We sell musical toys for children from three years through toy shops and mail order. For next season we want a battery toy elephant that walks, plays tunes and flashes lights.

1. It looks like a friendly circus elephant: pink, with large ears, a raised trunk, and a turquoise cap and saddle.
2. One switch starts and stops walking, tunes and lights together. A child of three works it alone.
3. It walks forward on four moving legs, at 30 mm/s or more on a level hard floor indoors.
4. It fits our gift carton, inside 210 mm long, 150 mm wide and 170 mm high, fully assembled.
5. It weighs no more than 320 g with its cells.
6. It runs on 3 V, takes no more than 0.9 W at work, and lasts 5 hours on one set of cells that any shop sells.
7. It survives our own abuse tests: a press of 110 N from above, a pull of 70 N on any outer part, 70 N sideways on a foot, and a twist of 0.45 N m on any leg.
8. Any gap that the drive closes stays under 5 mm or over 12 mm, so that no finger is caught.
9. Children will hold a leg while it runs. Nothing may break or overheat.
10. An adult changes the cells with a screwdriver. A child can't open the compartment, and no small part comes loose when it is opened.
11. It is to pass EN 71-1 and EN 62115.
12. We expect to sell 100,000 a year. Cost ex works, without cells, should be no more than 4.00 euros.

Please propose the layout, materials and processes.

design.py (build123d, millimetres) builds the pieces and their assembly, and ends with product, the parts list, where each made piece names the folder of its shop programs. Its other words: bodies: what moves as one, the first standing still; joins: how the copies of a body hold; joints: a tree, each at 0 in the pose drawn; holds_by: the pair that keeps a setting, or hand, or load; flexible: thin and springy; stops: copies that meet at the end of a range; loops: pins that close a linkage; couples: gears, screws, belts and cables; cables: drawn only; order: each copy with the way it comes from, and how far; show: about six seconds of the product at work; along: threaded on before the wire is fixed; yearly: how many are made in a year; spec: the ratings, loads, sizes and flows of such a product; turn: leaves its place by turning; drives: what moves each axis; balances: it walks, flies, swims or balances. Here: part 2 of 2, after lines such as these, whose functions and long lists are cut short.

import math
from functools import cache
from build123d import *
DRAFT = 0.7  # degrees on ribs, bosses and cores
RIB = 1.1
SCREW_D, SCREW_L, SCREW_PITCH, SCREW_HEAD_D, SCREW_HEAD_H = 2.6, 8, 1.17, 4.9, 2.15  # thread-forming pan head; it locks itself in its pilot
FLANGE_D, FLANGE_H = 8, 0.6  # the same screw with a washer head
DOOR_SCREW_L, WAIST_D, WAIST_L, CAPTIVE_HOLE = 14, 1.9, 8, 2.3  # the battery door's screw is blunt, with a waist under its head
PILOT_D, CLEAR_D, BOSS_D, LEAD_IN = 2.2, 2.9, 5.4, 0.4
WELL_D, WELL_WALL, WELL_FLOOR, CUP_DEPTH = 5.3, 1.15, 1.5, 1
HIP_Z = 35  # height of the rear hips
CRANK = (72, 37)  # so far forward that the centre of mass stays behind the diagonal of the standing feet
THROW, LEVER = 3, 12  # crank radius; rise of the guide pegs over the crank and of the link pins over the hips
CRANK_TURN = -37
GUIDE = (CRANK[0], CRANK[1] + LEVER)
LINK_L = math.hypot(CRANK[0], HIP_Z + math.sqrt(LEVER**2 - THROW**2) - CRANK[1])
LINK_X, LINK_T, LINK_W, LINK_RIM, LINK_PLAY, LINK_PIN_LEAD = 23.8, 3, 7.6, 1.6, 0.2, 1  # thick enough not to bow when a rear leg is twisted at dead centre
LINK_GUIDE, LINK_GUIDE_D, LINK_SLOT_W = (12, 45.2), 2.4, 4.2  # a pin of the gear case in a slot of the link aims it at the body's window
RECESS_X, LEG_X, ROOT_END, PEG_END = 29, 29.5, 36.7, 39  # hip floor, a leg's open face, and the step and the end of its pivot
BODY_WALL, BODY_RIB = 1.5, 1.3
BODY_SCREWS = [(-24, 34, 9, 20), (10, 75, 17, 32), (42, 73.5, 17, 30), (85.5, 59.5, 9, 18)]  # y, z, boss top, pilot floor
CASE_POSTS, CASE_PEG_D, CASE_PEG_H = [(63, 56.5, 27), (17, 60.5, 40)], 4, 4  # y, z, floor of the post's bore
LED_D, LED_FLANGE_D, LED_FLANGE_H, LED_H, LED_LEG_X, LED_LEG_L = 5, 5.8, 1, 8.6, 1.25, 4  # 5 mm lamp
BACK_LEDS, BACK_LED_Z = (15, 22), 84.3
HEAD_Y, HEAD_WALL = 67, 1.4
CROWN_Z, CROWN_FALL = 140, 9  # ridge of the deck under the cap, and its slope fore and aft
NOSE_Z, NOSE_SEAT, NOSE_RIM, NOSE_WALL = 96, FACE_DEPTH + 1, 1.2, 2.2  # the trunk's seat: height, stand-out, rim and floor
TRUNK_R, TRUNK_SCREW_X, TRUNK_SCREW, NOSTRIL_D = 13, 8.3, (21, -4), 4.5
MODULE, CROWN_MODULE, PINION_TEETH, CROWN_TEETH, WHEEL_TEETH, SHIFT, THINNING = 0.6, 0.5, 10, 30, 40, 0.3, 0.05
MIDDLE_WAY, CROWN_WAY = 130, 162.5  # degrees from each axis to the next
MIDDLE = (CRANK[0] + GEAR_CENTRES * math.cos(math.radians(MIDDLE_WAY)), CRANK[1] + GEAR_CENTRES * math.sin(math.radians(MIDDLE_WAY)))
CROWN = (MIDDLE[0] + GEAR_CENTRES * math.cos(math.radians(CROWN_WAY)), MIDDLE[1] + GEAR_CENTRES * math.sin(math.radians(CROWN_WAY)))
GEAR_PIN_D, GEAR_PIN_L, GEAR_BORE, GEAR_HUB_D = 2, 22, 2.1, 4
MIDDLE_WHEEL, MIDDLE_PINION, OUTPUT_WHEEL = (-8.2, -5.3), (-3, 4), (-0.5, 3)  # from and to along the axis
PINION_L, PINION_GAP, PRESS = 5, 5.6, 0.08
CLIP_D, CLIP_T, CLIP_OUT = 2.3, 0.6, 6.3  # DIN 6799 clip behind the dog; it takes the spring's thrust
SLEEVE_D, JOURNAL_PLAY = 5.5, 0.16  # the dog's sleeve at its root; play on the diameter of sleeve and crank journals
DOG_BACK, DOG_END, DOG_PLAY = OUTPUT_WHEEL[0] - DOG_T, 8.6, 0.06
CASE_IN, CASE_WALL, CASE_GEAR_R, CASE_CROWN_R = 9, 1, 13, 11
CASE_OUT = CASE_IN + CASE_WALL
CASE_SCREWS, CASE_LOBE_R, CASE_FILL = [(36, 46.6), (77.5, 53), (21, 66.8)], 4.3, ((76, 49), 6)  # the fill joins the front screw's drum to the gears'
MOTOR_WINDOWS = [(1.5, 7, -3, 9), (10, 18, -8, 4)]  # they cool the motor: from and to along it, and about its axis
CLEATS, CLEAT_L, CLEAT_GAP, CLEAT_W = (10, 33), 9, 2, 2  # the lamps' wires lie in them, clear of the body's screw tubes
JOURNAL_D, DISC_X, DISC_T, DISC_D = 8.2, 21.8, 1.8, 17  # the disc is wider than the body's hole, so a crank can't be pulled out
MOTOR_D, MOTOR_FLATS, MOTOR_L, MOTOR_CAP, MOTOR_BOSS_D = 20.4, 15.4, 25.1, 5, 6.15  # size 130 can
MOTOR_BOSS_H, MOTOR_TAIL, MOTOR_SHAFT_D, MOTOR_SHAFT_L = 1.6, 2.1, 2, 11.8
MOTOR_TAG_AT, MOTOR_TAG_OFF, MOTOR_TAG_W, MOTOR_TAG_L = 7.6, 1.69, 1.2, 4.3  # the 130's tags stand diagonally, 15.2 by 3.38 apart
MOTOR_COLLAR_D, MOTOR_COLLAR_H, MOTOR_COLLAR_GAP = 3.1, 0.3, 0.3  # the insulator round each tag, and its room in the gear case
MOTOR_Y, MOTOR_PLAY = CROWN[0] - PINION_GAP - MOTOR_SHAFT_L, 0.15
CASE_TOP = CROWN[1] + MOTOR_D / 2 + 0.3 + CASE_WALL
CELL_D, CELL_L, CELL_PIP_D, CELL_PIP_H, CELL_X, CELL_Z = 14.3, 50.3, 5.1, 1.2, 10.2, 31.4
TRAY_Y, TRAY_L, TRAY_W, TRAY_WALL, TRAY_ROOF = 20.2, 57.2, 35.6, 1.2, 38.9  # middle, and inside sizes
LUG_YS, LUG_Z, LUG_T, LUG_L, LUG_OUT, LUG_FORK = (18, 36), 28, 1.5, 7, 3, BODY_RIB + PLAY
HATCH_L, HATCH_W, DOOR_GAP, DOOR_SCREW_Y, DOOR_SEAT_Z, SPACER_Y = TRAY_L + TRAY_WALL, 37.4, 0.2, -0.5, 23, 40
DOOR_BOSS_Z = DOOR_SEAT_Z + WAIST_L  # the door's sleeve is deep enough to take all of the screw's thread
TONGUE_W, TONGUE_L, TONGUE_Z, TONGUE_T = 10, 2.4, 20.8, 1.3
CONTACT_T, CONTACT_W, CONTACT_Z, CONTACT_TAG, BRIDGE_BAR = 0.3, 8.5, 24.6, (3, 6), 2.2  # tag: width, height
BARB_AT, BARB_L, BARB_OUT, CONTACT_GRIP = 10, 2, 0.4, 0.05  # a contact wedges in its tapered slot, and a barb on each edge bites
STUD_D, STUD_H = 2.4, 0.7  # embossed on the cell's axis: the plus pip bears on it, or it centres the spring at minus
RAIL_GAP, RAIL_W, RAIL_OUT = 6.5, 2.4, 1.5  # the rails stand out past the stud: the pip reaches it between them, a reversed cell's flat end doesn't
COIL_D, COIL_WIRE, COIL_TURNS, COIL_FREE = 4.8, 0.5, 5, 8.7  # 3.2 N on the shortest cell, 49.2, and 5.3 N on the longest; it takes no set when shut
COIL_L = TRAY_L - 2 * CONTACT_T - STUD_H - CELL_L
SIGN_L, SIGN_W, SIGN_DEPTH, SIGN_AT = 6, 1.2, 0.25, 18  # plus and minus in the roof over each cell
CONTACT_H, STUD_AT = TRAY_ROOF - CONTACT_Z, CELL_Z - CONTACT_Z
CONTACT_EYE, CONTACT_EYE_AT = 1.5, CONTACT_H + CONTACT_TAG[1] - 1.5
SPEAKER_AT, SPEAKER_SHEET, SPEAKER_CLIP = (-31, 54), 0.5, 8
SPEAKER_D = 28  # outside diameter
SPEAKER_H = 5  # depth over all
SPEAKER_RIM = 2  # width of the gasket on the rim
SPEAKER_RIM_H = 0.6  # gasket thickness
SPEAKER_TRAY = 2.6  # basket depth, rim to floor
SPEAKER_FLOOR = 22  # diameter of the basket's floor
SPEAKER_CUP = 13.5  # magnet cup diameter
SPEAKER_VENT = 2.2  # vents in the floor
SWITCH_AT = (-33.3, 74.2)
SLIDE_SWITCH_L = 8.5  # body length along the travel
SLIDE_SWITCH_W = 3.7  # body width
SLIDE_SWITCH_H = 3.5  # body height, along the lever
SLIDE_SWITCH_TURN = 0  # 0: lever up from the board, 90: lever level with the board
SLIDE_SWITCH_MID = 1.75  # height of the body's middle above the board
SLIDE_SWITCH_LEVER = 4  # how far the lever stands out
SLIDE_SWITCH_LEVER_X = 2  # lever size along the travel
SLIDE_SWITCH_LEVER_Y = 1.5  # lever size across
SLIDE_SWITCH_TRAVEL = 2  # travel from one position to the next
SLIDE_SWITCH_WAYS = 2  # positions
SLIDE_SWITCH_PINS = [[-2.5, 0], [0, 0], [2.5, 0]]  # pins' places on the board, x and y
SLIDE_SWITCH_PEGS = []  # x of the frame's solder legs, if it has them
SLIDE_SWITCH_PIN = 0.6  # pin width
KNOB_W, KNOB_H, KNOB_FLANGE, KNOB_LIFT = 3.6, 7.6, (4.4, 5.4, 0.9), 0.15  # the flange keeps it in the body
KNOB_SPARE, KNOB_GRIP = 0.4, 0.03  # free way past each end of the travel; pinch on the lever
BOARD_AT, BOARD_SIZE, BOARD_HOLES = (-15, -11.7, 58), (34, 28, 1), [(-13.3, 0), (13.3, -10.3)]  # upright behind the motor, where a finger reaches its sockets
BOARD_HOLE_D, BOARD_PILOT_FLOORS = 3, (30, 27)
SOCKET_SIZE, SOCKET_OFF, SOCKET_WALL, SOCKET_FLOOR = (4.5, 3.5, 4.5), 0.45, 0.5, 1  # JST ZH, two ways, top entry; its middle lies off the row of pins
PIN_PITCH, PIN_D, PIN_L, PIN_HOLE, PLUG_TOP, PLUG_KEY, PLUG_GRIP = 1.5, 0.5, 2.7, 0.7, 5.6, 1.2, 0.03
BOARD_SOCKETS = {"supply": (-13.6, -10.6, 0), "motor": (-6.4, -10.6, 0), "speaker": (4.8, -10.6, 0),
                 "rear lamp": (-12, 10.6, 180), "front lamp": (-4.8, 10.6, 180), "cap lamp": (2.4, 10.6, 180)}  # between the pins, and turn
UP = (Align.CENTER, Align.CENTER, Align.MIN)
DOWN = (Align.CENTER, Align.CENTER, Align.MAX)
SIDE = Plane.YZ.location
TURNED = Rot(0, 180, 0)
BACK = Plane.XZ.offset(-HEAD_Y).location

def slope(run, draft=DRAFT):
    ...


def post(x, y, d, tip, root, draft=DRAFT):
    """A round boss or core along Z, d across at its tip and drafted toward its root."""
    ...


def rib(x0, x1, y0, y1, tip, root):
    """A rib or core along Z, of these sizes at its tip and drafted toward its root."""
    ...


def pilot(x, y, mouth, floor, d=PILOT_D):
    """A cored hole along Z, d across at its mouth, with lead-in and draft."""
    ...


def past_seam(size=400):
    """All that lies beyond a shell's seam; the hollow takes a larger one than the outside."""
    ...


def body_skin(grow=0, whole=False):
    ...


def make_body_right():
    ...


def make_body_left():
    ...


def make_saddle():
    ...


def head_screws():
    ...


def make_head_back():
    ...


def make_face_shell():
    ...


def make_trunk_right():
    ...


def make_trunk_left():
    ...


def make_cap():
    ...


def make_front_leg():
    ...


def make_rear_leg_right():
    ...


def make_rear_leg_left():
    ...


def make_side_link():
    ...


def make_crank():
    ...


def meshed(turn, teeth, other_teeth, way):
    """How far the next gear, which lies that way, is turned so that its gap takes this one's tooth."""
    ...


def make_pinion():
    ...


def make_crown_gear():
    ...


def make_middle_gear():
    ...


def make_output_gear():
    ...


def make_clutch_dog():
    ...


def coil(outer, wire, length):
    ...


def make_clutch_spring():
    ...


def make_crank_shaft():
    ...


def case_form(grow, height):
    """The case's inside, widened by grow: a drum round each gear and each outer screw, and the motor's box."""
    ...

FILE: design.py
def case_outside(right):
    with BuildPart() as half:
        add(case_form(CASE_WALL, CASE_OUT))
        add(past_seam())
        add(post(*CRANK, JOURNAL_D + 2.8, DISC_X - 0.2, CASE_OUT))  # crank bearing, on four gussets
        gussets = rib(-20, 20, -CASE_WALL / 2, CASE_WALL / 2, DISC_X, CASE_OUT) & Solid.make_cone(CASE_GEAR_R, JOURNAL_D / 2, 10, Plane.XY.offset(CASE_OUT))
        add([Pos(*CRANK) * Rot(0, 0, turn) * gussets for turn in (0, 90)])
        add(post(*CRANK, JOURNAL_D + JOURNAL_PLAY, CASE_IN - 0.1, DISC_X), mode=Mode.SUBTRACT)
        add([post(*axis, GEAR_PIN_D + 2.4, GEAR_PIN_L / 2 + 1.3, CASE_OUT) for axis in (MIDDLE, CROWN)])
        add([post(y, z, CASE_PEG_D - 2 * slope(CASE_PEG_H), CASE_OUT + CASE_PEG_H, CASE_OUT) for y, z, _ in CASE_POSTS])
        chamfer(half.edges().filter_by_position(Axis.Z, CASE_OUT + CASE_PEG_H - 0.01, CASE_OUT + CASE_PEG_H + 0.01).filter_by(GeomType.CIRCLE), LEAD_IN)
        add([post(y, z, CASE_PEG_D - 2.4, CASE_OUT, CASE_OUT + CASE_PEG_H) for y, z, _ in CASE_POSTS], mode=Mode.SUBTRACT)
        add(Pos(*LINK_GUIDE) * rib(-RIB / 2, RIB / 2, -LINK_SLOT_W / 2 - 1, LINK_SLOT_W / 2 + 1, LINK_X - LINK_PLAY, CASE_OUT))  # the link lies on this rib
        add(post(*LINK_GUIDE, LINK_GUIDE_D, LINK_X + LINK_T + LINK_PLAY, CASE_OUT, 0.5))
        chamfer(half.edges().sort_by(Axis.Z)[-1], LEAD_IN)
        if right:
            with Locations(*[(y, z, CASE_OUT) for y, z in CASE_SCREWS]):
                Hole(CLEAR_D / 2, CASE_WALL + 0.5)
            for y in CLEATS:
                add(rib(y - CLEAT_W / 2 + 0.2, y + CLEAT_W / 2 - 0.2, CASE_TOP - 0.5, CASE_TOP + CLEAT_GAP + 0.5, RIB, 0))
                add(rib(y - CLEAT_W / 2, y + CLEAT_W / 2, CASE_TOP + CLEAT_GAP, CASE_TOP + CLEAT_GAP + RIB, CLEAT_L, 0))
        else:
            add([post(y, z, BOSS_D - 2.6, 0, CASE_OUT + 0.5) for y, z in CASE_SCREWS], mode=Mode.SUBTRACT)  # the bosses are cored from behind
    return half.part


def case_hollow(right):
    front, back, way = MOTOR_Y + MOTOR_PLAY, MOTOR_Y - MOTOR_L, MOTOR_COLLAR_D / 2 + MOTOR_COLLAR_GAP
    with BuildPart() as room:
        add(case_form(0, CASE_IN))
        add(past_seam(420))
        add(rib(front, front + CASE_WALL, CROWN[1] - 12, CROWN[1] + 12, 0, CASE_OUT), mode=Mode.SUBTRACT)  # bulkhead before the motor
        for y in (back + 8, back + 19):  # pads on the motor's flats
            add(rib(y, y + RIB, CROWN[1] - 12, CROWN[1] + 12, MOTOR_FLATS / 2 + 0.05, CASE_OUT), mode=Mode.SUBTRACT)
        with BuildSketch(Plane.YZ.offset(back - 3)):  # seats of the motor's bosses
            with Locations((CROWN[1], 0)):
                Circle(MOTOR_BOSS_D / 2 + 0.05)
        extrude(amount=MOTOR_L + 6)
        add([rib(back - 3, back, CROWN[1] + s * MOTOR_TAG_AT - way, CROWN[1] + s * MOTOR_TAG_AT + way, MOTOR_TAG_OFF + way, 0) for s in (1, -1)])  # ways for its tags
        add([rib(back + y0, back + y1, CROWN[1] + z0, CROWN[1] + z1, CASE_OUT, CASE_IN - 1) for y0, y1, z0, z1 in MOTOR_WINDOWS])
        thrust = CASE_IN if right else -MIDDLE_WHEEL[0] + 0.1
        if not right:  # the middle gear's back runs on this boss, clear of its gate marks
            add(post(*MIDDLE, GEAR_HUB_D + 1, thrust, CASE_OUT), mode=Mode.SUBTRACT)
        add([pilot(*axis, mouth, GEAR_PIN_L / 2 + 0.1, GEAR_PIN_D + 0.05) for axis, mouth in ((MIDDLE, thrust), (CROWN, CASE_IN))])
        for y, z in CASE_SCREWS:
            if right:
                add(post(y, z, BOSS_D + 2.2, CASE_IN - CUP_DEPTH, CASE_OUT) - post(y, z, BOSS_D + 0.2, CASE_IN, 0, 4), mode=Mode.SUBTRACT)
            else:
                add(post(y, z, BOSS_D, -CASE_IN, CASE_OUT) - pilot(y, z, -CASE_IN, -CASE_WALL), mode=Mode.SUBTRACT)
    return room.part


def make_gear_case_right():
    with BuildPart() as half:
        add(case_outside(True))
        add(case_hollow(True), mode=Mode.SUBTRACT)
    return half.part


def make_gear_case_left():
    with BuildPart() as half:
        add(case_outside(False))
        add(case_hollow(False), mode=Mode.SUBTRACT)
        mirror(about=Plane.XY, mode=Mode.REPLACE)
    return half.part


# Battery tray, door, contacts and switch knob


def make_battery_tray():
    end, side, top = TRAY_L / 2, TRAY_W / 2 + TRAY_WALL, TRAY_ROOF + TRAY_WALL
    with BuildPart() as tray:
        with BuildSketch(Plane.XY.offset(LUG_Z)) as plan:
            with Locations((0, TRAY_Y)):
                RectangleRounded(2 * side, TRAY_L + 2 * TRAY_WALL + 0.2, TRAY_WALL)
        extrude(amount=top - LUG_Z, taper=DRAFT)
        extrude(plan.sketch, amount=-12, taper=DRAFT)
        add(rib(-TRAY_W / 2 + 0.2, TRAY_W / 2 - 0.2, TRAY_Y - end, TRAY_Y + end, TRAY_ROOF, 15), mode=Mode.SUBTRACT)
        for s in (1, -1):
            for y in LUG_YS:  # lugs, with a stop on each side of the body's fork
                with Locations((s * (side + LUG_OUT / 2 - 0.25), y, LUG_Z)):
                    Box(LUG_OUT + 0.5, LUG_L, LUG_T, align=UP)
                with Locations(*[(s * (side + LUG_OUT / 2 - 0.25), y + t * (LUG_L + LUG_FORK) / 4, LUG_Z + LUG_T) for t in (1, -1)]):
                    Box(LUG_OUT + 0.5, (LUG_L - LUG_FORK) / 2, 1.5, align=UP)
        add(rib(-RIB / 2, RIB / 2, DOOR_SCREW_Y, SPACER_Y, CELL_Z + CELL_D / 4, top - 0.5))  # divider, from the screw boss to the spacer between the cells
        add(rib(-BOSS_D / 2, BOSS_D / 2, SPACER_Y, SPACER_Y + RIB, CELL_Z - CELL_D / 4, top - 0.5))
        add(post(0, DOOR_SCREW_Y, BOSS_D, DOOR_BOSS_Z, top - 0.5))
        add(pilot(0, DOOR_SCREW_Y, DOOR_BOSS_Z, TRAY_ROOF), mode=Mode.SUBTRACT)
        for x, way in ((s * CELL_X, way) for s in (1, -1) for way in (1, -1)):  # rails and slot for the contact at each end of each cell
            add([rib(x + s * RAIL_GAP / 2, x + s * (RAIL_GAP / 2 + RAIL_W), TRAY_Y + way * (end + 0.5), TRAY_Y + way * (end - RAIL_OUT), CONTACT_Z + BRIDGE_BAR + 0.3, top - 0.5) for s in (1, -1)])
            add(rib(x - (CONTACT_W - CONTACT_GRIP) / 2, x + (CONTACT_W - CONTACT_GRIP) / 2, TRAY_Y + way * (end - CONTACT_T), TRAY_Y + way * (end + 0.02), TRAY_ROOF, CONTACT_Z), mode=Mode.SUBTRACT)
        with BuildSketch(Plane.XY.offset(TRAY_ROOF)):  # which way the cells go
            with Locations(*[(s * CELL_X, TRAY_Y + way * SIGN_AT) for s in (1, -1) for way in (1, -1)]):
                Rectangle(SIGN_L, SIGN_W)
            with Locations(*[(s * CELL_X, TRAY_Y - s * SIGN_AT) for s in (1, -1)]):
                Rectangle(SIGN_W, SIGN_L)
        extrude(amount=SIGN_DEPTH, mode=Mode.SUBTRACT)
        with Locations(*[(s * CELL_X, TRAY_Y - end + 0.5, TRAY_ROOF) for s in (1, -1)]):  # ways for the solder tags
            Box(CONTACT_TAG[0] + 0.4, 1, TRAY_WALL, align=UP, mode=Mode.SUBTRACT)
        add(SIDE * body_skin(-BODY_WALL - 0.1, True), mode=Mode.INTERSECT)
        with Locations((0, TRAY_Y + end, TONGUE_Z + TONGUE_T + 1)):  # way for the door's tongue
            Box(TONGUE_W + 0.6, 6, 10, align=DOWN, mode=Mode.SUBTRACT)
    return tray.part


def make_battery_door():
    front = TRAY_Y + HATCH_L / 2 - DOOR_GAP
    with BuildPart() as door:
        with BuildSketch(Plane.XY.offset(15)):
            with Locations((0, TRAY_Y)):
                RectangleRounded(HATCH_W - 2 * DOOR_GAP, HATCH_L - 2 * DOOR_GAP, 0.5)
        extrude(amount=15)
        add(SIDE * body_skin(-BODY_WALL, True), mode=Mode.SUBTRACT)
        add(post(0, DOOR_SCREW_Y, WELL_D + 2 * WELL_WALL, DOOR_SEAT_Z + WELL_FLOOR, 18))
        add(post(0, DOOR_SCREW_Y, BOSS_D, DOOR_BOSS_Z, DOOR_SEAT_Z + WELL_FLOOR))
        for s in (1, -1):  # ribs under the cells
            add(rib(s * CELL_X - RIB / 2, s * CELL_X + RIB / 2, TRAY_Y - 20, TRAY_Y + 22, CELL_Z - CELL_D / 2 - 0.1, 18))
        add(SIDE * body_skin(0, True), mode=Mode.INTERSECT)
        with BuildSketch(Plane.YZ):  # tongue
            Polygon((front - 2.5, TONGUE_Z - 1), (front, TONGUE_Z - 1), (front, TONGUE_Z), (front + TONGUE_L, TONGUE_Z), (front + TONGUE_L, TONGUE_Z + TONGUE_T - 0.4),
                    (front + TONGUE_L - 0.6, TONGUE_Z + TONGUE_T), (front - 2.5, TONGUE_Z + TONGUE_T), align=None)
        extrude(amount=TONGUE_W / 2, both=True)
        add(post(0, DOOR_SCREW_Y, WELL_D, DOOR_SEAT_Z, 15), mode=Mode.SUBTRACT)
        add(post(0, DOOR_SCREW_Y, CLEAR_D, DOOR_SEAT_Z + WELL_FLOOR, DOOR_BOSS_Z), mode=Mode.SUBTRACT)  # the thread backs into this, out of the tray
        with Locations((0, DOOR_SCREW_Y, DOOR_SEAT_Z + WELL_FLOOR)):  # the screw threads through once, and stays in the door by its waist
            Hole(CAPTIVE_HOLE / 2, 2 * WELL_FLOOR)
    return door.part


def contact(width, studs):
    """A flat plate with a barb on each edge and a stud embossed for each cell; Y runs up from its lower edge."""
    with BuildPart() as plate:
        with BuildSketch():
            RectangleRounded(width, CONTACT_H, 0.5, align=(Align.CENTER, Align.MIN))
            for s in (1, -1):
                Polygon(*[(s * (width / 2 + out), y) for out, y in ((0, BARB_AT), (BARB_OUT, BARB_AT), (0, BARB_AT + BARB_L))][::s], align=None)
        extrude(amount=CONTACT_T)
        for z, mode in ((CONTACT_T, Mode.ADD), (0, Mode.SUBTRACT)):
            with Locations(*[(x, STUD_AT, z) for x in studs]):
                Cone(STUD_D / 2 + STUD_H, STUD_D / 2, STUD_H, align=UP, mode=mode)
    return plate.part


def make_end_contact():
    with BuildPart() as plate:
        add(contact(CONTACT_W, [0]))
        with BuildSketch():  # solder tag
            with Locations((0, CONTACT_H)):
                Rectangle(*CONTACT_TAG, align=(Align.CENTER, Align.MIN))
            with Locations((0, CONTACT_EYE_AT)):
                Circle(CONTACT_EYE / 2, mode=Mode.SUBTRACT)
        extrude(amount=CONTACT_T)
    return plate.part


def make_bridge_contact():
    with BuildPart() as plate:
        add(contact(CONTACT_W + 2 * CELL_X, [-CELL_X, CELL_X]))
        with BuildSketch():  # room for the inner rails
            with Locations((0, BRIDGE_BAR)):
                RectangleRounded(2 * CELL_X - CONTACT_W, CONTACT_H, 0.5, align=(Align.CENTER, Align.MIN))
        extrude(amount=CONTACT_T, mode=Mode.SUBTRACT)
    return plate.part


def make_cell_spring():
    return coil(COIL_D, COIL_WIRE, COIL_L)


def make_switch_knob():
    with BuildPart() as knob:
        Box(*KNOB_FLANGE, align=UP)
        with BuildSketch(Plane.XY.offset(KNOB_FLANGE[2])):
            Rectangle(KNOB_W, KNOB_W)
        extrude(amount=KNOB_H - KNOB_FLANGE[2], taper=DRAFT)
        fillet(knob.edges().filter_by_position(Axis.Z, KNOB_H / 2, KNOB_H + 1), 0.3)
        Box(SLIDE_SWITCH_LEVER_X - KNOB_GRIP, SLIDE_SWITCH_LEVER_Y - KNOB_GRIP, SLIDE_SWITCH_LEVER - KNOB_LIFT, align=UP, mode=Mode.SUBTRACT)
    return knob.part


def make_sound_board():
    with BuildPart() as board:
        with BuildSketch():
            Rectangle(*BOARD_SIZE[:2])
            with Locations(*BOARD_HOLES):
                Circle(BOARD_HOLE_D / 2, mode=Mode.SUBTRACT)
            with Locations(*[(u + s * PIN_PITCH / 2, v) for u, v, _ in BOARD_SOCKETS.values() for s in (1, -1)]):
                Circle(PIN_HOLE / 2, mode=Mode.SUBTRACT)
        extrude(amount=BOARD_SIZE[2])
    return board.part


# Bought parts


def make_screw(flange=0, waist=0):
    length, tip, point = (DOOR_SCREW_L, 1, 0.6) if waist else (SCREW_L, 0.25, 2.1)
    with BuildPart() as screw:
        with BuildSketch(Plane.XZ):
            Polygon((0, -length), (tip, -length), (SCREW_D / 2, point - length), (SCREW_D / 2, 0), (SCREW_HEAD_D / 2, 0), (SCREW_HEAD_D / 2, 1.25), (1.65, SCREW_HEAD_H), (0, SCREW_HEAD_H), align=None)
        revolve(axis=Axis.Z)
        if flange:
            Cylinder(flange / 2, FLANGE_H, align=UP)
        if waist:
            Cylinder(SCREW_D, waist, align=DOWN, mode=Mode.SUBTRACT)
            Cylinder(WAIST_D / 2, waist, align=DOWN)
        with BuildSketch(Plane.XY.offset(SCREW_HEAD_H)):  # cross recess
            Rectangle(2.6, 0.6)
            Rectangle(0.6, 2.6)
        extrude(amount=-1.2, mode=Mode.SUBTRACT)
    return screw.part


def make_shaft_clip():
    with BuildPart() as clip:
        with BuildSketch():
            Circle(CLIP_OUT / 2)
            Circle(CLIP_D / 2, mode=Mode.SUBTRACT)
            Rectangle(CLIP_OUT, CLIP_D * 0.85, align=(Align.MIN, Align.CENTER), mode=Mode.SUBTRACT)
        extrude(amount=CLIP_T)
    return clip.part


def make_gear_pin():
    with BuildPart() as pin:
        Cylinder(GEAR_PIN_D / 2, GEAR_PIN_L, align=UP)
        chamfer(pin.edges().filter_by(GeomType.CIRCLE), 0.2)
    return pin.part


def make_motor():
    with BuildPart() as motor:
        with BuildSketch():
            Circle(MOTOR_D / 2)
            Rectangle(MOTOR_D, MOTOR_FLATS, mode=Mode.INTERSECT)
        extrude(amount=-MOTOR_L)
        fillet(motor.faces().sort_by(Axis.Z)[-1].edges(), 0.9)
        Cylinder(MOTOR_BOSS_D / 2, MOTOR_BOSS_H, align=UP)
        Cylinder(MOTOR_SHAFT_D / 2 + 0.02, 2 * (MOTOR_L - MOTOR_CAP), mode=Mode.SUBTRACT)
        with Locations((0, 0, -MOTOR_L)):
            Cylinder(MOTOR_BOSS_D / 2, MOTOR_TAIL, align=DOWN)
            with Locations((MOTOR_TAG_AT, -MOTOR_TAG_OFF), (-MOTOR_TAG_AT, MOTOR_TAG_OFF)):
                Cylinder(MOTOR_COLLAR_D / 2, MOTOR_COLLAR_H, align=DOWN)
                Box(0.4, MOTOR_TAG_W, MOTOR_TAG_L, align=DOWN)
    return motor.part


def make_motor_shaft():
    with BuildPart() as shaft:
        with Locations((0, 0, MOTOR_SHAFT_L)):
            Cylinder(MOTOR_SHAFT_D / 2, MOTOR_SHAFT_L + MOTOR_L - MOTOR_CAP - 0.1, align=DOWN)
        chamfer(shaft.edges().group_by(Axis.Z)[-1], 0.2)
    return shaft.part


def make_cell():
    with BuildPart() as cell:
        Cylinder(CELL_D / 2, CELL_L - CELL_PIP_H, align=UP)
        chamfer(cell.edges().filter_by(GeomType.CIRCLE), 0.45)
        Cylinder(CELL_PIP_D / 2, CELL_L, align=UP)
    return cell.part


def make_lamp():
    with BuildPart() as lamp:
        Cylinder(LED_D / 2, LED_H, align=UP)
        fillet(lamp.edges().sort_by(Axis.Z)[-1], LED_D / 2 - 0.05)
        Cylinder(LED_FLANGE_D / 2, LED_FLANGE_H, align=UP)
        with Locations((LED_LEG_X, 0), (-LED_LEG_X, 0)):
            Box(0.5, 0.5, LED_LEG_L, align=DOWN)
    return lamp.part


def make_socket():
    length, width, height = SOCKET_SIZE
    with BuildPart() as socket:
        with Locations((0, -SOCKET_OFF)):
            Box(length, width, height, align=UP)
        with BuildSketch(Plane.XY.offset(SOCKET_FLOOR)):
            with Locations((0, -SOCKET_OFF)):
                Rectangle(length - 2 * SOCKET_WALL, width - 2 * SOCKET_WALL)
                Rectangle(PLUG_KEY + 0.2, width, align=(Align.CENTER, Align.MAX))  # keyway
        extrude(amount=height, mode=Mode.SUBTRACT)
        with Locations((PIN_PITCH / 2, 0), (-PIN_PITCH / 2, 0)):
            Cylinder(PIN_D / 2, PIN_L, align=DOWN)
    return socket.part


def make_plug():
    length, width, height = SOCKET_SIZE
    with BuildPart() as plug:
        with BuildSketch(Plane.XY.offset(SOCKET_FLOOR)):
            with Locations((0, -SOCKET_OFF)):
                Rectangle(length - 2 * SOCKET_WALL + PLUG_GRIP, width - 2 * SOCKET_WALL + PLUG_GRIP)
                Rectangle(PLUG_KEY, width / 2, align=(Align.CENTER, Align.MAX))
        extrude(amount=height - SOCKET_FLOOR)
        with Locations((0, -SOCKET_OFF, height)):
            Box(length, width, PLUG_TOP - height, align=UP)
    return plug.part


def make_slide_switch_body():
    run = SLIDE_SWITCH_TRAVEL * (SLIDE_SWITCH_WAYS - 1)
    with BuildPart() as body:
        with Locations(Location((0, 0, SLIDE_SWITCH_MID), (SLIDE_SWITCH_TURN, 0, 0))):
            Box(SLIDE_SWITCH_L - 0.4, SLIDE_SWITCH_W - 0.4, SLIDE_SWITCH_H)  # base
            with Locations((0, 0, 0.4)):
                Box(SLIDE_SWITCH_L, SLIDE_SWITCH_W, SLIDE_SWITCH_H - 0.8)  # steel frame folded round it
            with Locations((0, 0, SLIDE_SWITCH_H / 2)):
                Box(SLIDE_SWITCH_LEVER_X + run + 0.2, SLIDE_SWITCH_LEVER_Y + 0.2, 2, mode=Mode.SUBTRACT)
        with Locations(*[(x, y, -1.2) for x, y in SLIDE_SWITCH_PINS]):
            Box(SLIDE_SWITCH_PIN, 0.4, 4)
        for x in SLIDE_SWITCH_PEGS:
            with Locations((x, 0, -1)):
                Box(0.3, 1.1, 4)
    return body.part


def make_slide_switch_lever():
    with BuildPart() as lever:  # drawn at the -x end of its travel
        with Locations(Location((-SLIDE_SWITCH_TRAVEL * (SLIDE_SWITCH_WAYS - 1) / 2, 0, SLIDE_SWITCH_MID), (SLIDE_SWITCH_TURN, 0, 0))):
            with Locations((0, 0, SLIDE_SWITCH_H / 2 - 0.95)):
                Box(SLIDE_SWITCH_LEVER_X, SLIDE_SWITCH_LEVER_Y, SLIDE_SWITCH_LEVER + 0.95, align=(Align.CENTER, Align.CENTER, Align.MIN))
    return lever.part


def make_speaker_basket():
    a, b, g = SPEAKER_D / 2 - SPEAKER_RIM - 0.8, SPEAKER_FLOOR / 2, -SPEAKER_RIM_H
    with BuildPart() as basket:
        with BuildSketch(Plane.XZ):  # 0.5 mm sheet, pressed to a tray with a flat rim
            with BuildLine():
                Polyline((0, -SPEAKER_TRAY), (b, -SPEAKER_TRAY), (a, g), (SPEAKER_D / 2, g), (SPEAKER_D / 2, g - 0.5), (a + 0.5, g - 0.5), (b + 0.4, -SPEAKER_TRAY - 0.5), (0, -SPEAKER_TRAY - 0.5), close=True)
            make_face()
        revolve(axis=Axis.Z)
        with PolarLocations((SPEAKER_CUP + SPEAKER_FLOOR) / 4, 6):
            Cylinder(SPEAKER_VENT / 2, 100, mode=Mode.SUBTRACT)
        with Locations((0, 0, -SPEAKER_H)):
            Cylinder(SPEAKER_CUP / 2, SPEAKER_H - SPEAKER_TRAY, align=(Align.CENTER, Align.CENTER, Align.MIN))  # the magnet in its cup
        fillet(basket.edges().group_by(Axis.Z)[0], 0.5)
    return basket.part


def make_speaker_cone():
    a, g, c = SPEAKER_D / 2 - SPEAKER_RIM, -SPEAKER_RIM_H, SPEAKER_CUP * 0.36
    roll, low = 0.07 * SPEAKER_D, -SPEAKER_TRAY + 0.6
    with BuildPart() as cone:
        with BuildSketch(Plane.XZ):  # rim, roll, cone and dome: one curve drawn twice, 0.25 mm apart
            with BuildLine():
                for up in (0, 0.25):
                    Line((a - 0.02, g + up), (a - 0.8, g + up))
                    ThreePointArc((a - 0.8, g + up), (a - 0.8 - roll / 2, g + up + 0.1 * roll), (a - 0.8 - roll, g + up))
                    Line((a - 0.8 - roll, g + up), (c, low + up))
                    ThreePointArc((c, low + up), (c / 2, low + up + 0.19 * c), (0, low + up + 0.25 * c))
                Line((a - 0.02, g), (a - 0.02, g + 0.25))
                Line((0, low + 0.25 * c), (0, low + 0.25 * c + 0.25))
            make_face()
        revolve(axis=Axis.Z)
    return cone.part


def make_speaker_gasket():
    with BuildPart() as gasket:
        Cylinder(SPEAKER_D / 2, SPEAKER_RIM_H, align=(Align.CENTER, Align.CENTER, Align.MAX))
        Cylinder(SPEAKER_D / 2 - SPEAKER_RIM, SPEAKER_RIM_H, align=(Align.CENTER, Align.CENTER, Align.MAX), mode=Mode.SUBTRACT)
    return gasket.part


def make_speaker_terminals():
    wide = (SPEAKER_FLOOR - SPEAKER_CUP) / 2 - 0.6
    with BuildPart() as terminals:
        with Locations((0, -(SPEAKER_FLOOR + SPEAKER_CUP) / 4, -SPEAKER_TRAY - 0.5)):
            Box(SPEAKER_CUP * 0.38, wide, 0.6, align=(Align.CENTER, Align.CENTER, Align.MAX))
        with Locations((-SPEAKER_CUP * 0.1, -(SPEAKER_FLOOR + SPEAKER_CUP) / 4, -SPEAKER_TRAY - 1.1), (SPEAKER_CUP * 0.1, -(SPEAKER_FLOOR + SPEAKER_CUP) / 4, -SPEAKER_TRAY - 1.1)):
            Cylinder(min(wide, SPEAKER_CUP * 0.2) * 0.4, 0.2, align=(Align.CENTER, Align.CENTER, Align.MAX))  # solder
    return terminals.part


# Places

FRONT = BACK * TURNED
TRUNK = SIDE * Pos(HEAD_Y + NOSE_SEAT, NOSE_Z)
SHAFT = SIDE * Pos(*CRANK) * Rot(0, 0, CRANK_TURN)
MOTOR = SIDE * Plane((MOTOR_Y, CROWN[1], 0), (0, 1, 0), (1, 0, 0)).location
SPEAKER = Plane.XZ.offset(-SPEAKER_AT[0]).location * Pos(0, SPEAKER_AT[1]) * Rot(0, 0, 180)
SWITCH = Pos(0, *SWITCH_AT) * Rot(0, 0, 90)
BOARD = Pos(*BOARD_AT) * SIDE * Rot(0, 0, -90)
SOCKETS = {name: BOARD * Pos(u, v, BOARD_SIZE[2]) * Rot(0, 0, turn) for name, (u, v, turn) in BOARD_SOCKETS.items()}
SIDES = (1, -1)  # right, left
MIDDLE_TURN = meshed(CRANK_TURN, WHEEL_TEETH, PINION_TEETH, MIDDLE_WAY)
CROWN_TURN = meshed(MIDDLE_TURN, WHEEL_TEETH, PINION_TEETH, CROWN_WAY)
PINION_TURN = 270 - (CROWN_TURN - 180) * CROWN_TEETH / PINION_TEETH + 180 / PINION_TEETH
CAP_LED_Z = CROWN_Z - HEAD_WALL - slope(LED_FLANGE_D / 2, CROWN_FALL) - LED_FLANGE_H
LAMPS = [(0, y, BACK_LED_Z) for y in BACK_LEDS] + [(0, HEAD_Y, CAP_LED_Z)]


def outward(side, x, y, z, turn=0):
    """A place on the right (1) or left (-1), with Z pointing away from the middle."""
    return SIDE * Pos(y, z, side * x) * Rot(0, 0, turn) * Rot(0, 90 - 90 * side, 0)


def crank_pin(side):
    return Vector(CRANK) + Vector(side * THROW, 0).rotate(Axis.Z, CRANK_TURN)


def front_swing(side):
    """A front leg points from its guide peg through its crank pin."""
    return math.degrees(math.atan2(crank_pin(side).X - GUIDE[0], GUIDE[1] - crank_pin(side).Y))


def rear_swing(side):
    """A rear leg's socket lies a link's length from the crank pin."""
    span = crank_pin(side) - Vector(0, HIP_Z)
    return math.degrees(math.atan2(span.Y, span.X) + math.acos((LEVER**2 + span.length**2 - LINK_L**2) / (2 * LEVER * span.length))) - 90


def link_pin(side):
    return Vector(0, HIP_Z) + Vector(0, LEVER).rotate(Axis.Z, rear_swing(side))


def link_turn(side):
    run = side * (link_pin(side) - crank_pin(side))
    return math.degrees(math.atan2(run.Y, run.X))


def on_pin(side, x, turn=0):
    return outward(side, x, crank_pin(side).X, crank_pin(side).Y, turn)


def cell_bay(side):
    """On the plate at a cell's minus end, with Z toward plus."""
    return Pos(side * CELL_X, TRAY_Y + side * (TRAY_L / 2 - CONTACT_T), CELL_Z) * Rot(side * 90, 0, 0)


def plug(name, pin):
    """The last points of a wire that comes square down into way 0 or 1 of its plug."""
    return [tuple((SOCKETS[name] * Pos((pin - 0.5) * PIN_PITCH, 0, PLUG_TOP + out)).position) for out in (1, 0)]


def lead(colour, *points):
    """A stranded wire, 1 mm over its insulation, through these points."""
    ways = [(Vector(b) - Vector(p)).normalized() + (Vector(p) - Vector(a)).normalized() for a, p, b in zip(points, points[1:], points[2:])]
    ways = [Vector(points[1]) - Vector(points[0]), *ways, Vector(points[-1]) - Vector(points[-2])]
    return {"d": 1, "finish": colour + " plastic", "through": [["frame", list(p), list(w.normalized())] for p, w in zip(points, ways)]}


def lamp_lead(k, way):
    """From a lamp's cathode (way 0) or anode, side by side through the cleats on the gear case, to its plug."""
    (_, y, z), end, leg = LAMPS[k], plug(("rear lamp", "front lamp", "cap lamp")[k], way), (2 * way - 1) * LED_LEG_X
    x, low = RIB + 0.7 + 1.1 * (2 * k + way), CASE_TOP + CLEAT_GAP / 2
    starts = [[((leg + x) / 2, 15.3, 76)], [((leg + x) / 2, 20.5, 76.5)],
              [(leg, y, 110), (x - 1, y + 1, 72), (x + 1, y + way, 65), (x + 4, 63 + way, 63.2), (x + 5, 55, 63.6), (x + 3, 47, low + 0.6), (x, CLEATS[1] + 2, low), (x, CLEATS[1] - 2.5, low + 0.3),
               (x, 27.6, 69), (x, 24.5, 72.8), (x, 19.5, 73.5)]]
    ends = [[(x - 1, 2, 67 + way), (-2.5, -0.7, end[0][2] - 0.3)], [(x - 1, 1.3, 64 + way), (-0.5, -0.9, end[0][2])],
            [(x + 0.8, 2, 64), (x + 0.5, -1 - way, 59.5 + way), (2.5, -1.1 - way / 2, end[0][2] + 0.5)]]
    return lead(("black", "green")[way], (leg, y, z - LED_LEG_L), *starts[k], (x, 15.6, 71), (x, 13.4, 67.2), (x, CLEATS[0], low), (x, CLEATS[0] - 4, low), *ends[k], *end)


if __name__ == "__main__":
    screw, flanged, front_leg, crank, link = make_screw(), make_screw(FLANGE_D), make_front_leg(), make_crank(), make_side_link()
    gear_pin, cell, lamp, end_contact, cell_spring, socket, lead_plug = make_gear_pin(), make_cell(), make_lamp(), make_end_contact(), make_cell_spring(), make_socket(), make_plug()
    assembly = Compound(children=[
        SIDE * make_body_left(),  # Body left-1
        SIDE * make_body_right(),  # Body right-1
        Pos(0, 0, 0) * make_saddle(),  # Saddle-1
        BACK * make_head_back(),  # Head back-1
        FRONT * make_face_shell(),  # Face shell-1
        Pos(0, HEAD_Y, CROWN_Z) * make_cap(),  # Cap-1
        TRUNK * make_trunk_left(),  # Trunk left-1
        TRUNK * make_trunk_right(),  # Trunk right-1
        SIDE * Pos(0, HIP_Z, LEG_X) * Rot(0, 0, rear_swing(1)) * make_rear_leg_right(),  # Rear leg right-1
        SIDE * Pos(0, HIP_Z, -LEG_X) * Rot(0, 0, rear_swing(-1)) * make_rear_leg_left(),  # Rear leg left-1
        *[on_pin(s, LEG_X, front_swing(s)) * front_leg for s in SIDES],  # Front leg
        *[on_pin(s, LINK_X, link_turn(s)) * link for s in SIDES],  # Side link
        *[outward(s, 0, *CRANK, CRANK_TURN) * crank for s in SIDES],  # Crank
        SIDE * make_gear_case_left(),  # Gear case left-1
        SIDE * make_gear_case_right(),  # Gear case right-1
        SHAFT * make_crank_shaft(),  # Crank shaft-1
        SHAFT * make_clutch_dog(),  # Clutch dog-1
        SHAFT * Pos(0, 0, DOG_BACK - CLIP_T) * make_shaft_clip(),  # Shaft clip-1
        SHAFT * make_output_gear(),  # Output gear-1

        SHAFT * Pos(0, 0, OUTPUT_WHEEL[1]) * make_clutch_spring(),  # Clutch spring-1
        SIDE * Pos(*MIDDLE) * Rot(0, 0, MIDDLE_TURN) * make_middle_gear(),  # Middle gear-1
        SIDE * Pos(*CROWN) * Rot(0, 0, CROWN_TURN) * make_crown_gear(),  # Crown gear-1
        *[SIDE * Pos(*axis, -GEAR_PIN_L / 2) * gear_pin for axis in (MIDDLE, CROWN)],  # Gear pin
        MOTOR * make_motor(),  # Motor-1
        MOTOR * make_motor_shaft(),  # Motor shaft-1
        MOTOR * Pos(0, 0, MOTOR_SHAFT_L - PINION_L) * Rot(0, 0, PINION_TURN) * make_pinion(),  # Pinion-1
        Pos(0, 0, 0) * make_battery_tray(),  # Battery tray-1
        Pos(0, 0, 0) * make_battery_door(),  # Battery door-1
        *[Pos(s * CELL_X, TRAY_Y - TRAY_L / 2, CONTACT_Z) * Rot(90, 180, 0) * end_contact for s in SIDES],  # End contact
        Pos(0, TRAY_Y + TRAY_L / 2, CONTACT_Z) * Rot(90, 0, 0) * make_bridge_contact(),  # Bridge contact-1
        *[cell_bay(s) * cell_spring for s in SIDES],  # Cell spring
        *[cell_bay(s) * Pos(0, 0, COIL_L) * cell for s in SIDES],  # Cell
        BOARD * make_sound_board(),  # Sound board-1
        *[place * socket for place in SOCKETS.values()],  # Socket
        *[place * lead_plug for place in SOCKETS.values()],  # Plug
        SPEAKER * make_speaker_basket(),  # Speaker basket-1
        SPEAKER * make_speaker_cone(),  # Speaker cone-1
        SPEAKER * make_speaker_gasket(),  # Speaker gasket-1
        SPEAKER * make_speaker_terminals(),  # Speaker terminals-1
        SWITCH * make_slide_switch_body(),  # Switch body-1
        SWITCH * make_slide_switch_lever(),  # Switch lever-1
        SWITCH * Pos(-SLIDE_SWITCH_TRAVEL / 2, 0, SLIDE_SWITCH_H + KNOB_LIFT) * make_switch_knob(),  # Switch knob-1
        *[Pos(*at) * lamp for at in LAMPS],  # Lamp
        *[SIDE * Pos(y, z, WELL_FLOOR - top) * screw for y, z, top, _ in BODY_SCREWS],  # Body screw
        *[BACK * Pos(x, z, WELL_FLOOR - top) * screw for x, z, top, _ in head_screws()],  # Head screw
        *[SIDE * Pos(y, z, CASE_OUT) * screw for y, z in CASE_SCREWS],  # Case screw
        *[BOARD * Pos(u, v, BOARD_SIZE[2]) * screw for u, v in BOARD_HOLES],  # Board screw
        TRUNK * Pos(*TRUNK_SCREW, WELL_FLOOR) * screw,  # Trunk screw-1
        *[FRONT * Pos(s * TRUNK_SCREW_X, NOSE_Z, NOSE_SEAT - NOSE_WALL) * TURNED * screw for s in SIDES],  # Trunk screw
        Pos(0, DOOR_SCREW_Y, DOOR_SEAT_Z) * TURNED * make_screw(waist=WAIST_L),  # Door screw-1
        *[outward(s, PEG_END, 0, HIP_Z) * flanged for s in SIDES],  # Hip screw
        *[on_pin(s, PEG_END) * flanged for s in SIDES],  # Crank screw
    ])

PINK, TURQUOISE = "#f7aec2 plastic", "#04b2c8 plastic"
ACROSS, RIGHT, LEFT, AHEAD, BEHIND, ABOVE, BELOW = [1, 0, 0], [1, 0, 0], [-1, 0, 0], [0, 1, 0], [0, -1, 0], [0, 0, 1], [0, 0, -1]
NAMED_SIDES = [("right", 1, 1), ("left", -1, 2)]
TAG_AT = (TRAY_Y - TRAY_L / 2 + CONTACT_T, CONTACT_Z + CONTACT_EYE_AT)
MOTOR_TAG_Y, SWITCH_PIN_Z = MOTOR_Y - MOTOR_L - MOTOR_TAG_L, SWITCH_AT[1] - 2.6
SPEAKER_PAD = (SPEAKER_AT[0] + SPEAKER_TRAY + SPEAKER_SHEET + 0.8, SPEAKER_AT[1] + (SPEAKER_FLOOR + SPEAKER_CUP) / 4)
STAGE = WHEEL_TEETH / PINION_TEETH
CLIP_WAY = [0, -math.cos(math.radians(CRANK_TURN)), -math.sin(math.radians(CRANK_TURN))]


def made(name, material, finish, **more):
    return {name: {"folder": name.lower().replace(" ", "_"), "material": material, "finish": finish, **more}}


def copies(name, count):
    return [f"{name}-{k + 1}" for k in range(count)]


def put(names, way, travel):
    return {"put": [names] if isinstance(names, str) else names, "from": way, "travel": travel}


PAN_SCREW = {"bought": "TAPPING 2.6x8"}
WASHER_SCREW = {"bought": "washer-head tapping screw 2.6 x 8, head 8", "material": "steel", "finish": "zinc steel", "grams": 0.7,
                "threads": [{"male": True, "d": SCREW_D, "pitch": -SCREW_PITCH, "from": [0, 0, 0], "to": [0, 0, -SCREW_L]}]}
CAPTIVE_SCREW = {"bought": "captive tapping screw 2.6 x 14, pan head, waisted shank, blunt tip", "material": "steel", "finish": "zinc steel", "grams": 0.6,
                 "threads": [{"male": True, "d": SCREW_D, "pitch": -SCREW_PITCH, "from": [0, 0, -WAIST_L], "to": [0, 0, -DOOR_SCREW_L]}]}
DC_MOTOR = {"bought": "small brushed DC motor 130, slow winding, knurled shaft, 3 V, 3600 rpm, 0.12 A, stall 0.53 A", "material": "steel"}
LOUDSPEAKER = {"bought": "small loudspeaker 28 x 5, 8 ohm, 0.5 W"}
TAIL_SWITCH = {"bought": "slide switch SPDT, 8.5 x 3.7, 2 mm travel, lever 4"}

product = {
    "name": "Walking musical elephant toy",
    "yearly": 100000,
    "pieces": {
        **{k: v for name in ("Body left", "Body right", "Head back", "Face shell", "Trunk left", "Trunk right", "Rear leg right", "Rear leg left", "Front leg", "Battery tray", "Battery door")
           for k, v in made(name, "ABS", PINK).items()},
        **made("Saddle", "ABS", TURQUOISE),  # this and the cap are of a translucent grade and lit from below; drawn opaque
        **made("Cap", "ABS", TURQUOISE),
        **made("Switch knob", "ABS", "#cc0608 plastic"),
        **made("Gear case left", "ABS", "black plastic"),
        **made("Gear case right", "ABS", "black plastic"),
        **{k: v for name in ("Pinion", "Crown gear", "Middle gear", "Output gear", "Crank", "Side link") for k, v in made(name, "acetal (POM)", "white plastic").items()},
        **made("Clutch dog", "PA6", "white plastic"),  # nylon on acetal keeps the friction low when the grease has gone
        **made("Crank shaft", "free-cutting steel 11SMnPb30", "zinc steel"),
        **made("Clutch spring", "spring steel", "steel"),
        **made("End contact", "steel DC01", "nickel"),
        **made("Bridge contact", "steel DC01", "nickel"),
        **made("Cell spring", "spring steel", "nickel"),
        **made("Sound board", "FR4", "green"),
        "Motor": {**DC_MOTOR, "finish": "zinc steel", "grams": 23.2},
        "Motor shaft": {**DC_MOTOR, "finish": "steel", "grams": 0.8},
        "Gear pin": {"bought": "ISO2338 2x22"},
        "Shaft clip": {"bought": "DIN6799 2.3"},
        "Cell": {"bought": "CELL AA", "grams": 23},
        "Lamp": {"bought": "LED 5"},
        "Socket": {"bought": "keyed board socket JST ZH B2B-ZR, 2 ways, 1.5 mm, 1 A", "material": "PA6", "finish": "white plastic", "grams": 0.06},
        "Plug": {"bought": "keyed crimp plug JST ZH ZHR-2, 2 ways, 1.5 mm, 1 A", "material": "PA6", "finish": "white plastic", "grams": 0.06},
        "Speaker basket": {**LOUDSPEAKER, "material": "zinc steel", "finish": "zinc steel", "grams": 5.2},
        "Speaker cone": {**LOUDSPEAKER, "material": "paper or polyester film", "finish": "black", "grams": 0.16, "flexible": True},
        "Speaker gasket": {**LOUDSPEAKER, "material": "grey board", "finish": "grey", "grams": 0.08},
        "Speaker terminals": {**LOUDSPEAKER, "material": "epoxy board with solder pads", "finish": "green", "grams": 0.03},
        "Switch body": {**TAIL_SWITCH, "material": "zinc steel", "finish": "zinc steel", "grams": 0.24},
        "Switch lever": {**TAIL_SWITCH, "material": "pom", "finish": "black plastic", "grams": 0.04},
        **{name + " screw": PAN_SCREW for name in ("Body", "Head", "Case", "Board", "Trunk")},
        "Door screw": CAPTIVE_SCREW,
        **{name + " screw": WASHER_SCREW for name in ("Hip", "Crank")},
    },
    "bodies": {
        "frame": ["Body left-1", "Body right-1"],
        "crank": ["Crank shaft-1", "Shaft clip-1", "Clutch dog-1", "Output gear-1", "Clutch spring-1", *copies("Crank", 2), *copies("Crank screw", 2)],
        "middle gear": ["Middle gear-1"],
        "crown gear": ["Crown gear-1"],
        "rotor": ["Motor shaft-1", "Pinion-1"],
        **{f"{name} front leg": [f"Front leg-{k}"] for name, _, k in NAMED_SIDES},
        **{f"{name} link": [f"Side link-{k}"] for name, _, k in NAMED_SIDES},
        **{f"{name} rear leg": [f"Rear leg {name}-1"] for name, _, k in NAMED_SIDES},
        "knob": ["Switch lever-1", "Switch knob-1"],
    },
    "joins": [
        *[[name, "Crank shaft-1", "press"] for name in copies("Crank", 2)],
        ["Pinion-1", "Motor shaft-1", "press"],
        ["Switch knob-1", "Switch lever-1", "press"],
        *[["Saddle-1", half, "snap"] for half in ("Body left-1", "Body right-1")],
        # The contacts hold by their barbs, which cut into the slots' edges
        *[[name, "Battery tray-1", "press"] for name in ("End contact-1", "End contact-2", "Bridge contact-1")],
        ["Cell spring-1", "Bridge contact-1", "solder"], ["Cell spring-2", "End contact-2", "solder"],
        *[[name, "Sound board-1", "solder"] for name in copies("Socket", len(SOCKETS))],
        *[[f"Plug-{k + 1}", f"Socket-{k + 1}", "press"] for k in range(len(SOCKETS))],
        ["Lamp-1", "Body left-1", "glue"], ["Lamp-2", "Body left-1", "glue"], ["Lamp-3", "Face shell-1", "glue"],
    ],
    "joints": [
        {"name": "crank", "type": "hinge", "on": "frame", "moves": "crank", "at": [0, *CRANK], "axis": ACROSS},
        {"name": "middle gear", "type": "hinge", "on": "frame", "moves": "middle gear", "at": [0, *MIDDLE], "axis": ACROSS},
        {"name": "crown gear", "type": "hinge", "on": "frame", "moves": "crown gear", "at": [0, *CROWN], "axis": ACROSS},
        {"name": "rotor", "type": "hinge", "on": "frame", "moves": "rotor", "at": [0, MOTOR_Y, CROWN[1]], "axis": AHEAD},
        *[{"name": f"{name} front leg", "type": "hinge", "on": "crank", "moves": f"{name} front leg", "at": [s * (LEG_X + 4), crank_pin(s).X, crank_pin(s).Y], "axis": ACROSS} for name, s, _ in NAMED_SIDES],
        *[{"name": f"{name} link", "type": "hinge", "on": "crank", "moves": f"{name} link", "at": [s * (LINK_X + LINK_T / 2), crank_pin(s).X, crank_pin(s).Y], "axis": ACROSS} for name, s, _ in NAMED_SIDES],
        *[{"name": f"{name} rear leg", "type": "hinge", "on": "frame", "moves": f"{name} rear leg", "at": [s * (LEG_X + 4), 0, HIP_Z], "axis": ACROSS} for name, s, _ in NAMED_SIDES],
        {"name": "switch", "type": "slide", "on": "frame", "moves": "knob", "at": [0, SWITCH_AT[0], SWITCH_AT[1] + SLIDE_SWITCH_H], "axis": AHEAD, "range": [0, SLIDE_SWITCH_TRAVEL],
         "holds_by": ["Switch lever-1", "Switch body-1"]},
    ],
    "stops": [{"joint": "switch", "at": at, "between": ["Switch lever-1", "Switch body-1"]} for at in (0, SLIDE_SWITCH_TRAVEL)],
    "loops": [
        *[{"between": [f"{name} front leg", "frame"], "type": "slot", "at": [s * (LEG_X + 3), *GUIDE], "axis": ACROSS, "along": [0, GUIDE[0] - crank_pin(s).X, GUIDE[1] - crank_pin(s).Y]} for name, s, _ in NAMED_SIDES],
        *[{"between": [f"{name} link", f"{name} rear leg"], "at": [s * (LEG_X + 3), link_pin(s).X, link_pin(s).Y], "axis": ACROSS} for name, s, _ in NAMED_SIDES],
    ],
    "couples": [
        {"follows": "middle gear", "drive": "crank", "ratio": -STAGE, "between": ["Middle gear-1", "Output gear-1"]},
        {"follows": "crown gear", "drive": "middle gear", "ratio": -STAGE, "between": ["Crown gear-1", "Middle gear-1"]},
        {"follows": "rotor", "drive": "crown gear", "ratio": -CROWN_TEETH / PINION_TEETH, "between": ["Pinion-1", "Crown gear-1"]},
    ],
    # 0.59 mN m at 2900 rpm, through 48:1 at 60 per cent; walking takes about 11 mN m, and the peak is the most that the clutch passes
    "drives": [{"joint": "crank", "by": ["Motor-1", "Motor shaft-1"], "rated": 0.017, "peak": 0.05, "speed": 360}],
    "balances": True,  # it trots on diagonal feet, and the other rear foot slides forward with 5 per cent of the weight
    # One rail: 3 V from two AA cells, 0.3 A at most at work and 0.7 A as the motor starts, by plug J1. The tail switch lies in its plus and stops everything.
    # On the board, the resettable fuse F1 and transistor Q3 guard against a short and a reversed supply; F2 holds 0.2 A and cuts off a stalled motor.
    # Motor: transistor Q1 with diode D1, plug M1. Speaker: transistor Q2, plug LS1. Lamps: the controller through resistors, plugs D2 to D4.
    # There is no brake, encoder or sensor. Each pair of wires is soldered to its part on the bench; plugs and wires bear 1 A.
    "cables": [
        lead("red", (CELL_X, *TAG_AT), (CELL_X, -6.5, 48.5), (9, -11, 57), (6, -20, 68), (3.5, -28, SWITCH_PIN_Z - 0.5), (0.2, SWITCH_AT[0], SWITCH_PIN_Z)),
        lead("red", (0, SWITCH_AT[0] + SLIDE_SWITCH_PINS[2][0], SWITCH_PIN_Z), (0, -27, SWITCH_PIN_Z), (-1.5, -23.6, 72.2), (-4.5, -22.4, 72.3), *plug("supply", 0)),
        lead("black", (-CELL_X, *TAG_AT), (-9.5, -7, 47.5), (-2, -10, 58), (0.5, -17, 67), (-1.5, -20.8, 70), (-4.5, -22.2, 70.8), *plug("supply", 1)),
        lead("yellow", (-MOTOR_TAG_OFF, MOTOR_TAG_Y, CROWN[1] + MOTOR_TAG_AT), (0.5, -3.5, 60.5), (4, -11, 62.5), (1.5, -19.5, 64.7), (-3, -22.1, 65.1), *plug("motor", 0)),
        lead("blue", (MOTOR_TAG_OFF, MOTOR_TAG_Y, CROWN[1] - MOTOR_TAG_AT), (2.5, -3, 47.5), (4.5, -11, 56.5), (1.5, -19.5, 62), (-3, -22.1, 63.5), *plug("motor", 1)),
        lead("white", (-1.35, *SPEAKER_PAD), (-0.6, -24.2, 61), (-0.6, -22.6, 57), (-3.5, -22.3, 54.3), *plug("speaker", 0)),
        lead("white", (1.35, *SPEAKER_PAD), (2.2, -24.2, 60.7), (2, -22.5, 56), (-2, -22.3, 52.8), *plug("speaker", 1)),
        *[lamp_lead(k, way) for k in range(len(LAMPS)) for way in (0, 1)],
    ],
    "order": [
        {"group": "motor", "steps": [{"put": ["Motor-1", "Motor shaft-1"]}, put("Pinion-1", AHEAD, 8)]},
        {"group": "shaft", "steps": [{"put": ["Crank shaft-1"]}, put("Shaft clip-1", CLIP_WAY, 6), put("Clutch dog-1", RIGHT, 30), put("Output gear-1", RIGHT, 30)]},
        {"group": "gearbox", "steps": [
            {"put": ["Gear case left-1"]}, put(copies("Gear pin", 2), RIGHT, 25), put("Middle gear-1", RIGHT, 25), put("Crown gear-1", RIGHT, 25),
            put("Crank-2", LEFT, 20), put("@shaft", RIGHT, 35), put("Clutch spring-1", RIGHT, 25), put("@motor", RIGHT, 35),
            put("Gear case right-1", RIGHT, 30), put(copies("Case screw", 3), RIGHT, 25), put("Crank-1", RIGHT, 20)]},
        {"group": "trunk", "steps": [{"put": ["Trunk left-1"]}, put("Trunk right-1", RIGHT, 10), put("Trunk screw-1", RIGHT, 25)]},
        {"group": "head", "steps": [
            {"put": ["Face shell-1"]}, put("@trunk", AHEAD, 10), put(["Trunk screw-2", "Trunk screw-3"], BEHIND, 45), put("Cap-1", [0, -1, slope(1, CROWN_FALL)], 35),
            {"put": ["Lamp-3"], "path": [[0, 0, -12], [0, -20, 0]]},
            {"put": ["Head back-1"], "path": [[0, -CUP_DEPTH - 0.2, 0], [0, -30, -slope(30, CROWN_FALL)]]}, put(copies("Head screw", 4), BEHIND, 50)]},
        {"group": "minus contact", "steps": [{"put": ["End contact-2"]}, put("Cell spring-2", AHEAD, 5)]},
        {"group": "bridge", "steps": [{"put": ["Bridge contact-1"]}, put("Cell spring-1", BEHIND, 5)]},
        {"group": "tray", "steps": [{"put": ["Battery tray-1"]}, put("End contact-1", BELOW, 30), put("@minus contact", BELOW, 30), put("@bridge", BELOW, 30)]},
        {"group": "switch", "steps": [{"put": ["Switch body-1", "Switch lever-1"]}, put("Switch knob-1", ABOVE, 8)]},
        {"group": "board", "steps": [{"put": ["Sound board-1"]}, put(copies("Socket", len(SOCKETS)), RIGHT, 6)]},
        # The gearbox lies left side up while that link and half go on, then it is turned over: each link rests on its crank pin and guide pin
        {"put": ["@gearbox"]}, put("Side link-2", LEFT, 20), put("Body left-1", LEFT, 75),
        {"put": ["@board"], "path": [[6, 0, 0], [0, -1.5, 0], [24, 0, 0]]},  # it passes behind the motor's tags, then moves forward onto its bosses
        put(copies("Board screw", 2), RIGHT, 35), put("@tray", RIGHT, 30),
        put(["Speaker basket-1", "Speaker cone-1", "Speaker gasket-1", "Speaker terminals-1"], RIGHT, 25), put("@switch", RIGHT, 15), put(["Lamp-1", "Lamp-2"], RIGHT, 15),
        put("@head", RIGHT, 75), put(copies("Plug", len(SOCKETS)), RIGHT, 25), put("Side link-1", RIGHT, 20), put("Body right-1", RIGHT, 75), put(copies("Body screw", 4), RIGHT, 60),
        put("Rear leg right-1", RIGHT, 25), put("Rear leg left-1", LEFT, 25), put("Hip screw-1", RIGHT, 25), put("Hip screw-2", LEFT, 25),
        put("Front leg-1", RIGHT, 25), put("Front leg-2", LEFT, 25), put("Crank screw-1", RIGHT, 25), put("Crank screw-2", LEFT, 25),
        put("Saddle-1", ABOVE, 90), put(copies("Cell", 2), BELOW, 25),
        {"put": ["Battery door-1"], "turn": {"at": [0, TRAY_Y + HATCH_L / 2, 19], "axis": ACROSS, "angle": 9}, "path": [[0, -3, -0.4], [0, 0, -15]]},
        put("Door screw-1", BELOW, 20),
    ],
    "show": [
        {"move": {"switch": SLIDE_SWITCH_TRAVEL}, "seconds": 0.5},
        {"light": True, "seconds": 0.5},
        {"move": {"crank": -1800}, "seconds": 5, "steady": True},
        {"move": {"switch": 0}, "seconds": 0.5},
    ],
    "spec": {
        "grams": 245, "size": [None, None, 150], "volts": 3, "watts": 0.9, "run_hours": 5,  # the mass, with cells, is an estimate
        # The abuse that toys for this age are tried with: a press of 110 N, a pull of 70 N and a twist of 0.45 N m
        "loads": [
            {"on": "Saddle-1", "newtons": 110, "way": BELOW},
            {"on": "Saddle-1", "newtons": 70, "way": ABOVE},
            {"on": "Rear leg right-1", "newtons": 70, "way": LEFT, "at": [LEG_X + 15, -7, 5]},
            {"on": "Front leg-1", "newtons": 70, "way": LEFT, "at": [LEG_X + 15, CRANK[0] + 7, 5]},
            {"on": "Trunk right-1", "newtons": 70, "way": AHEAD},
            {"on": "Head back-1", "newtons": 70, "way": ABOVE},
            *[{"joint": f"right {end} leg", "newton_metres": 0.45} for end in ("front", "rear")],
        ],
    },
}
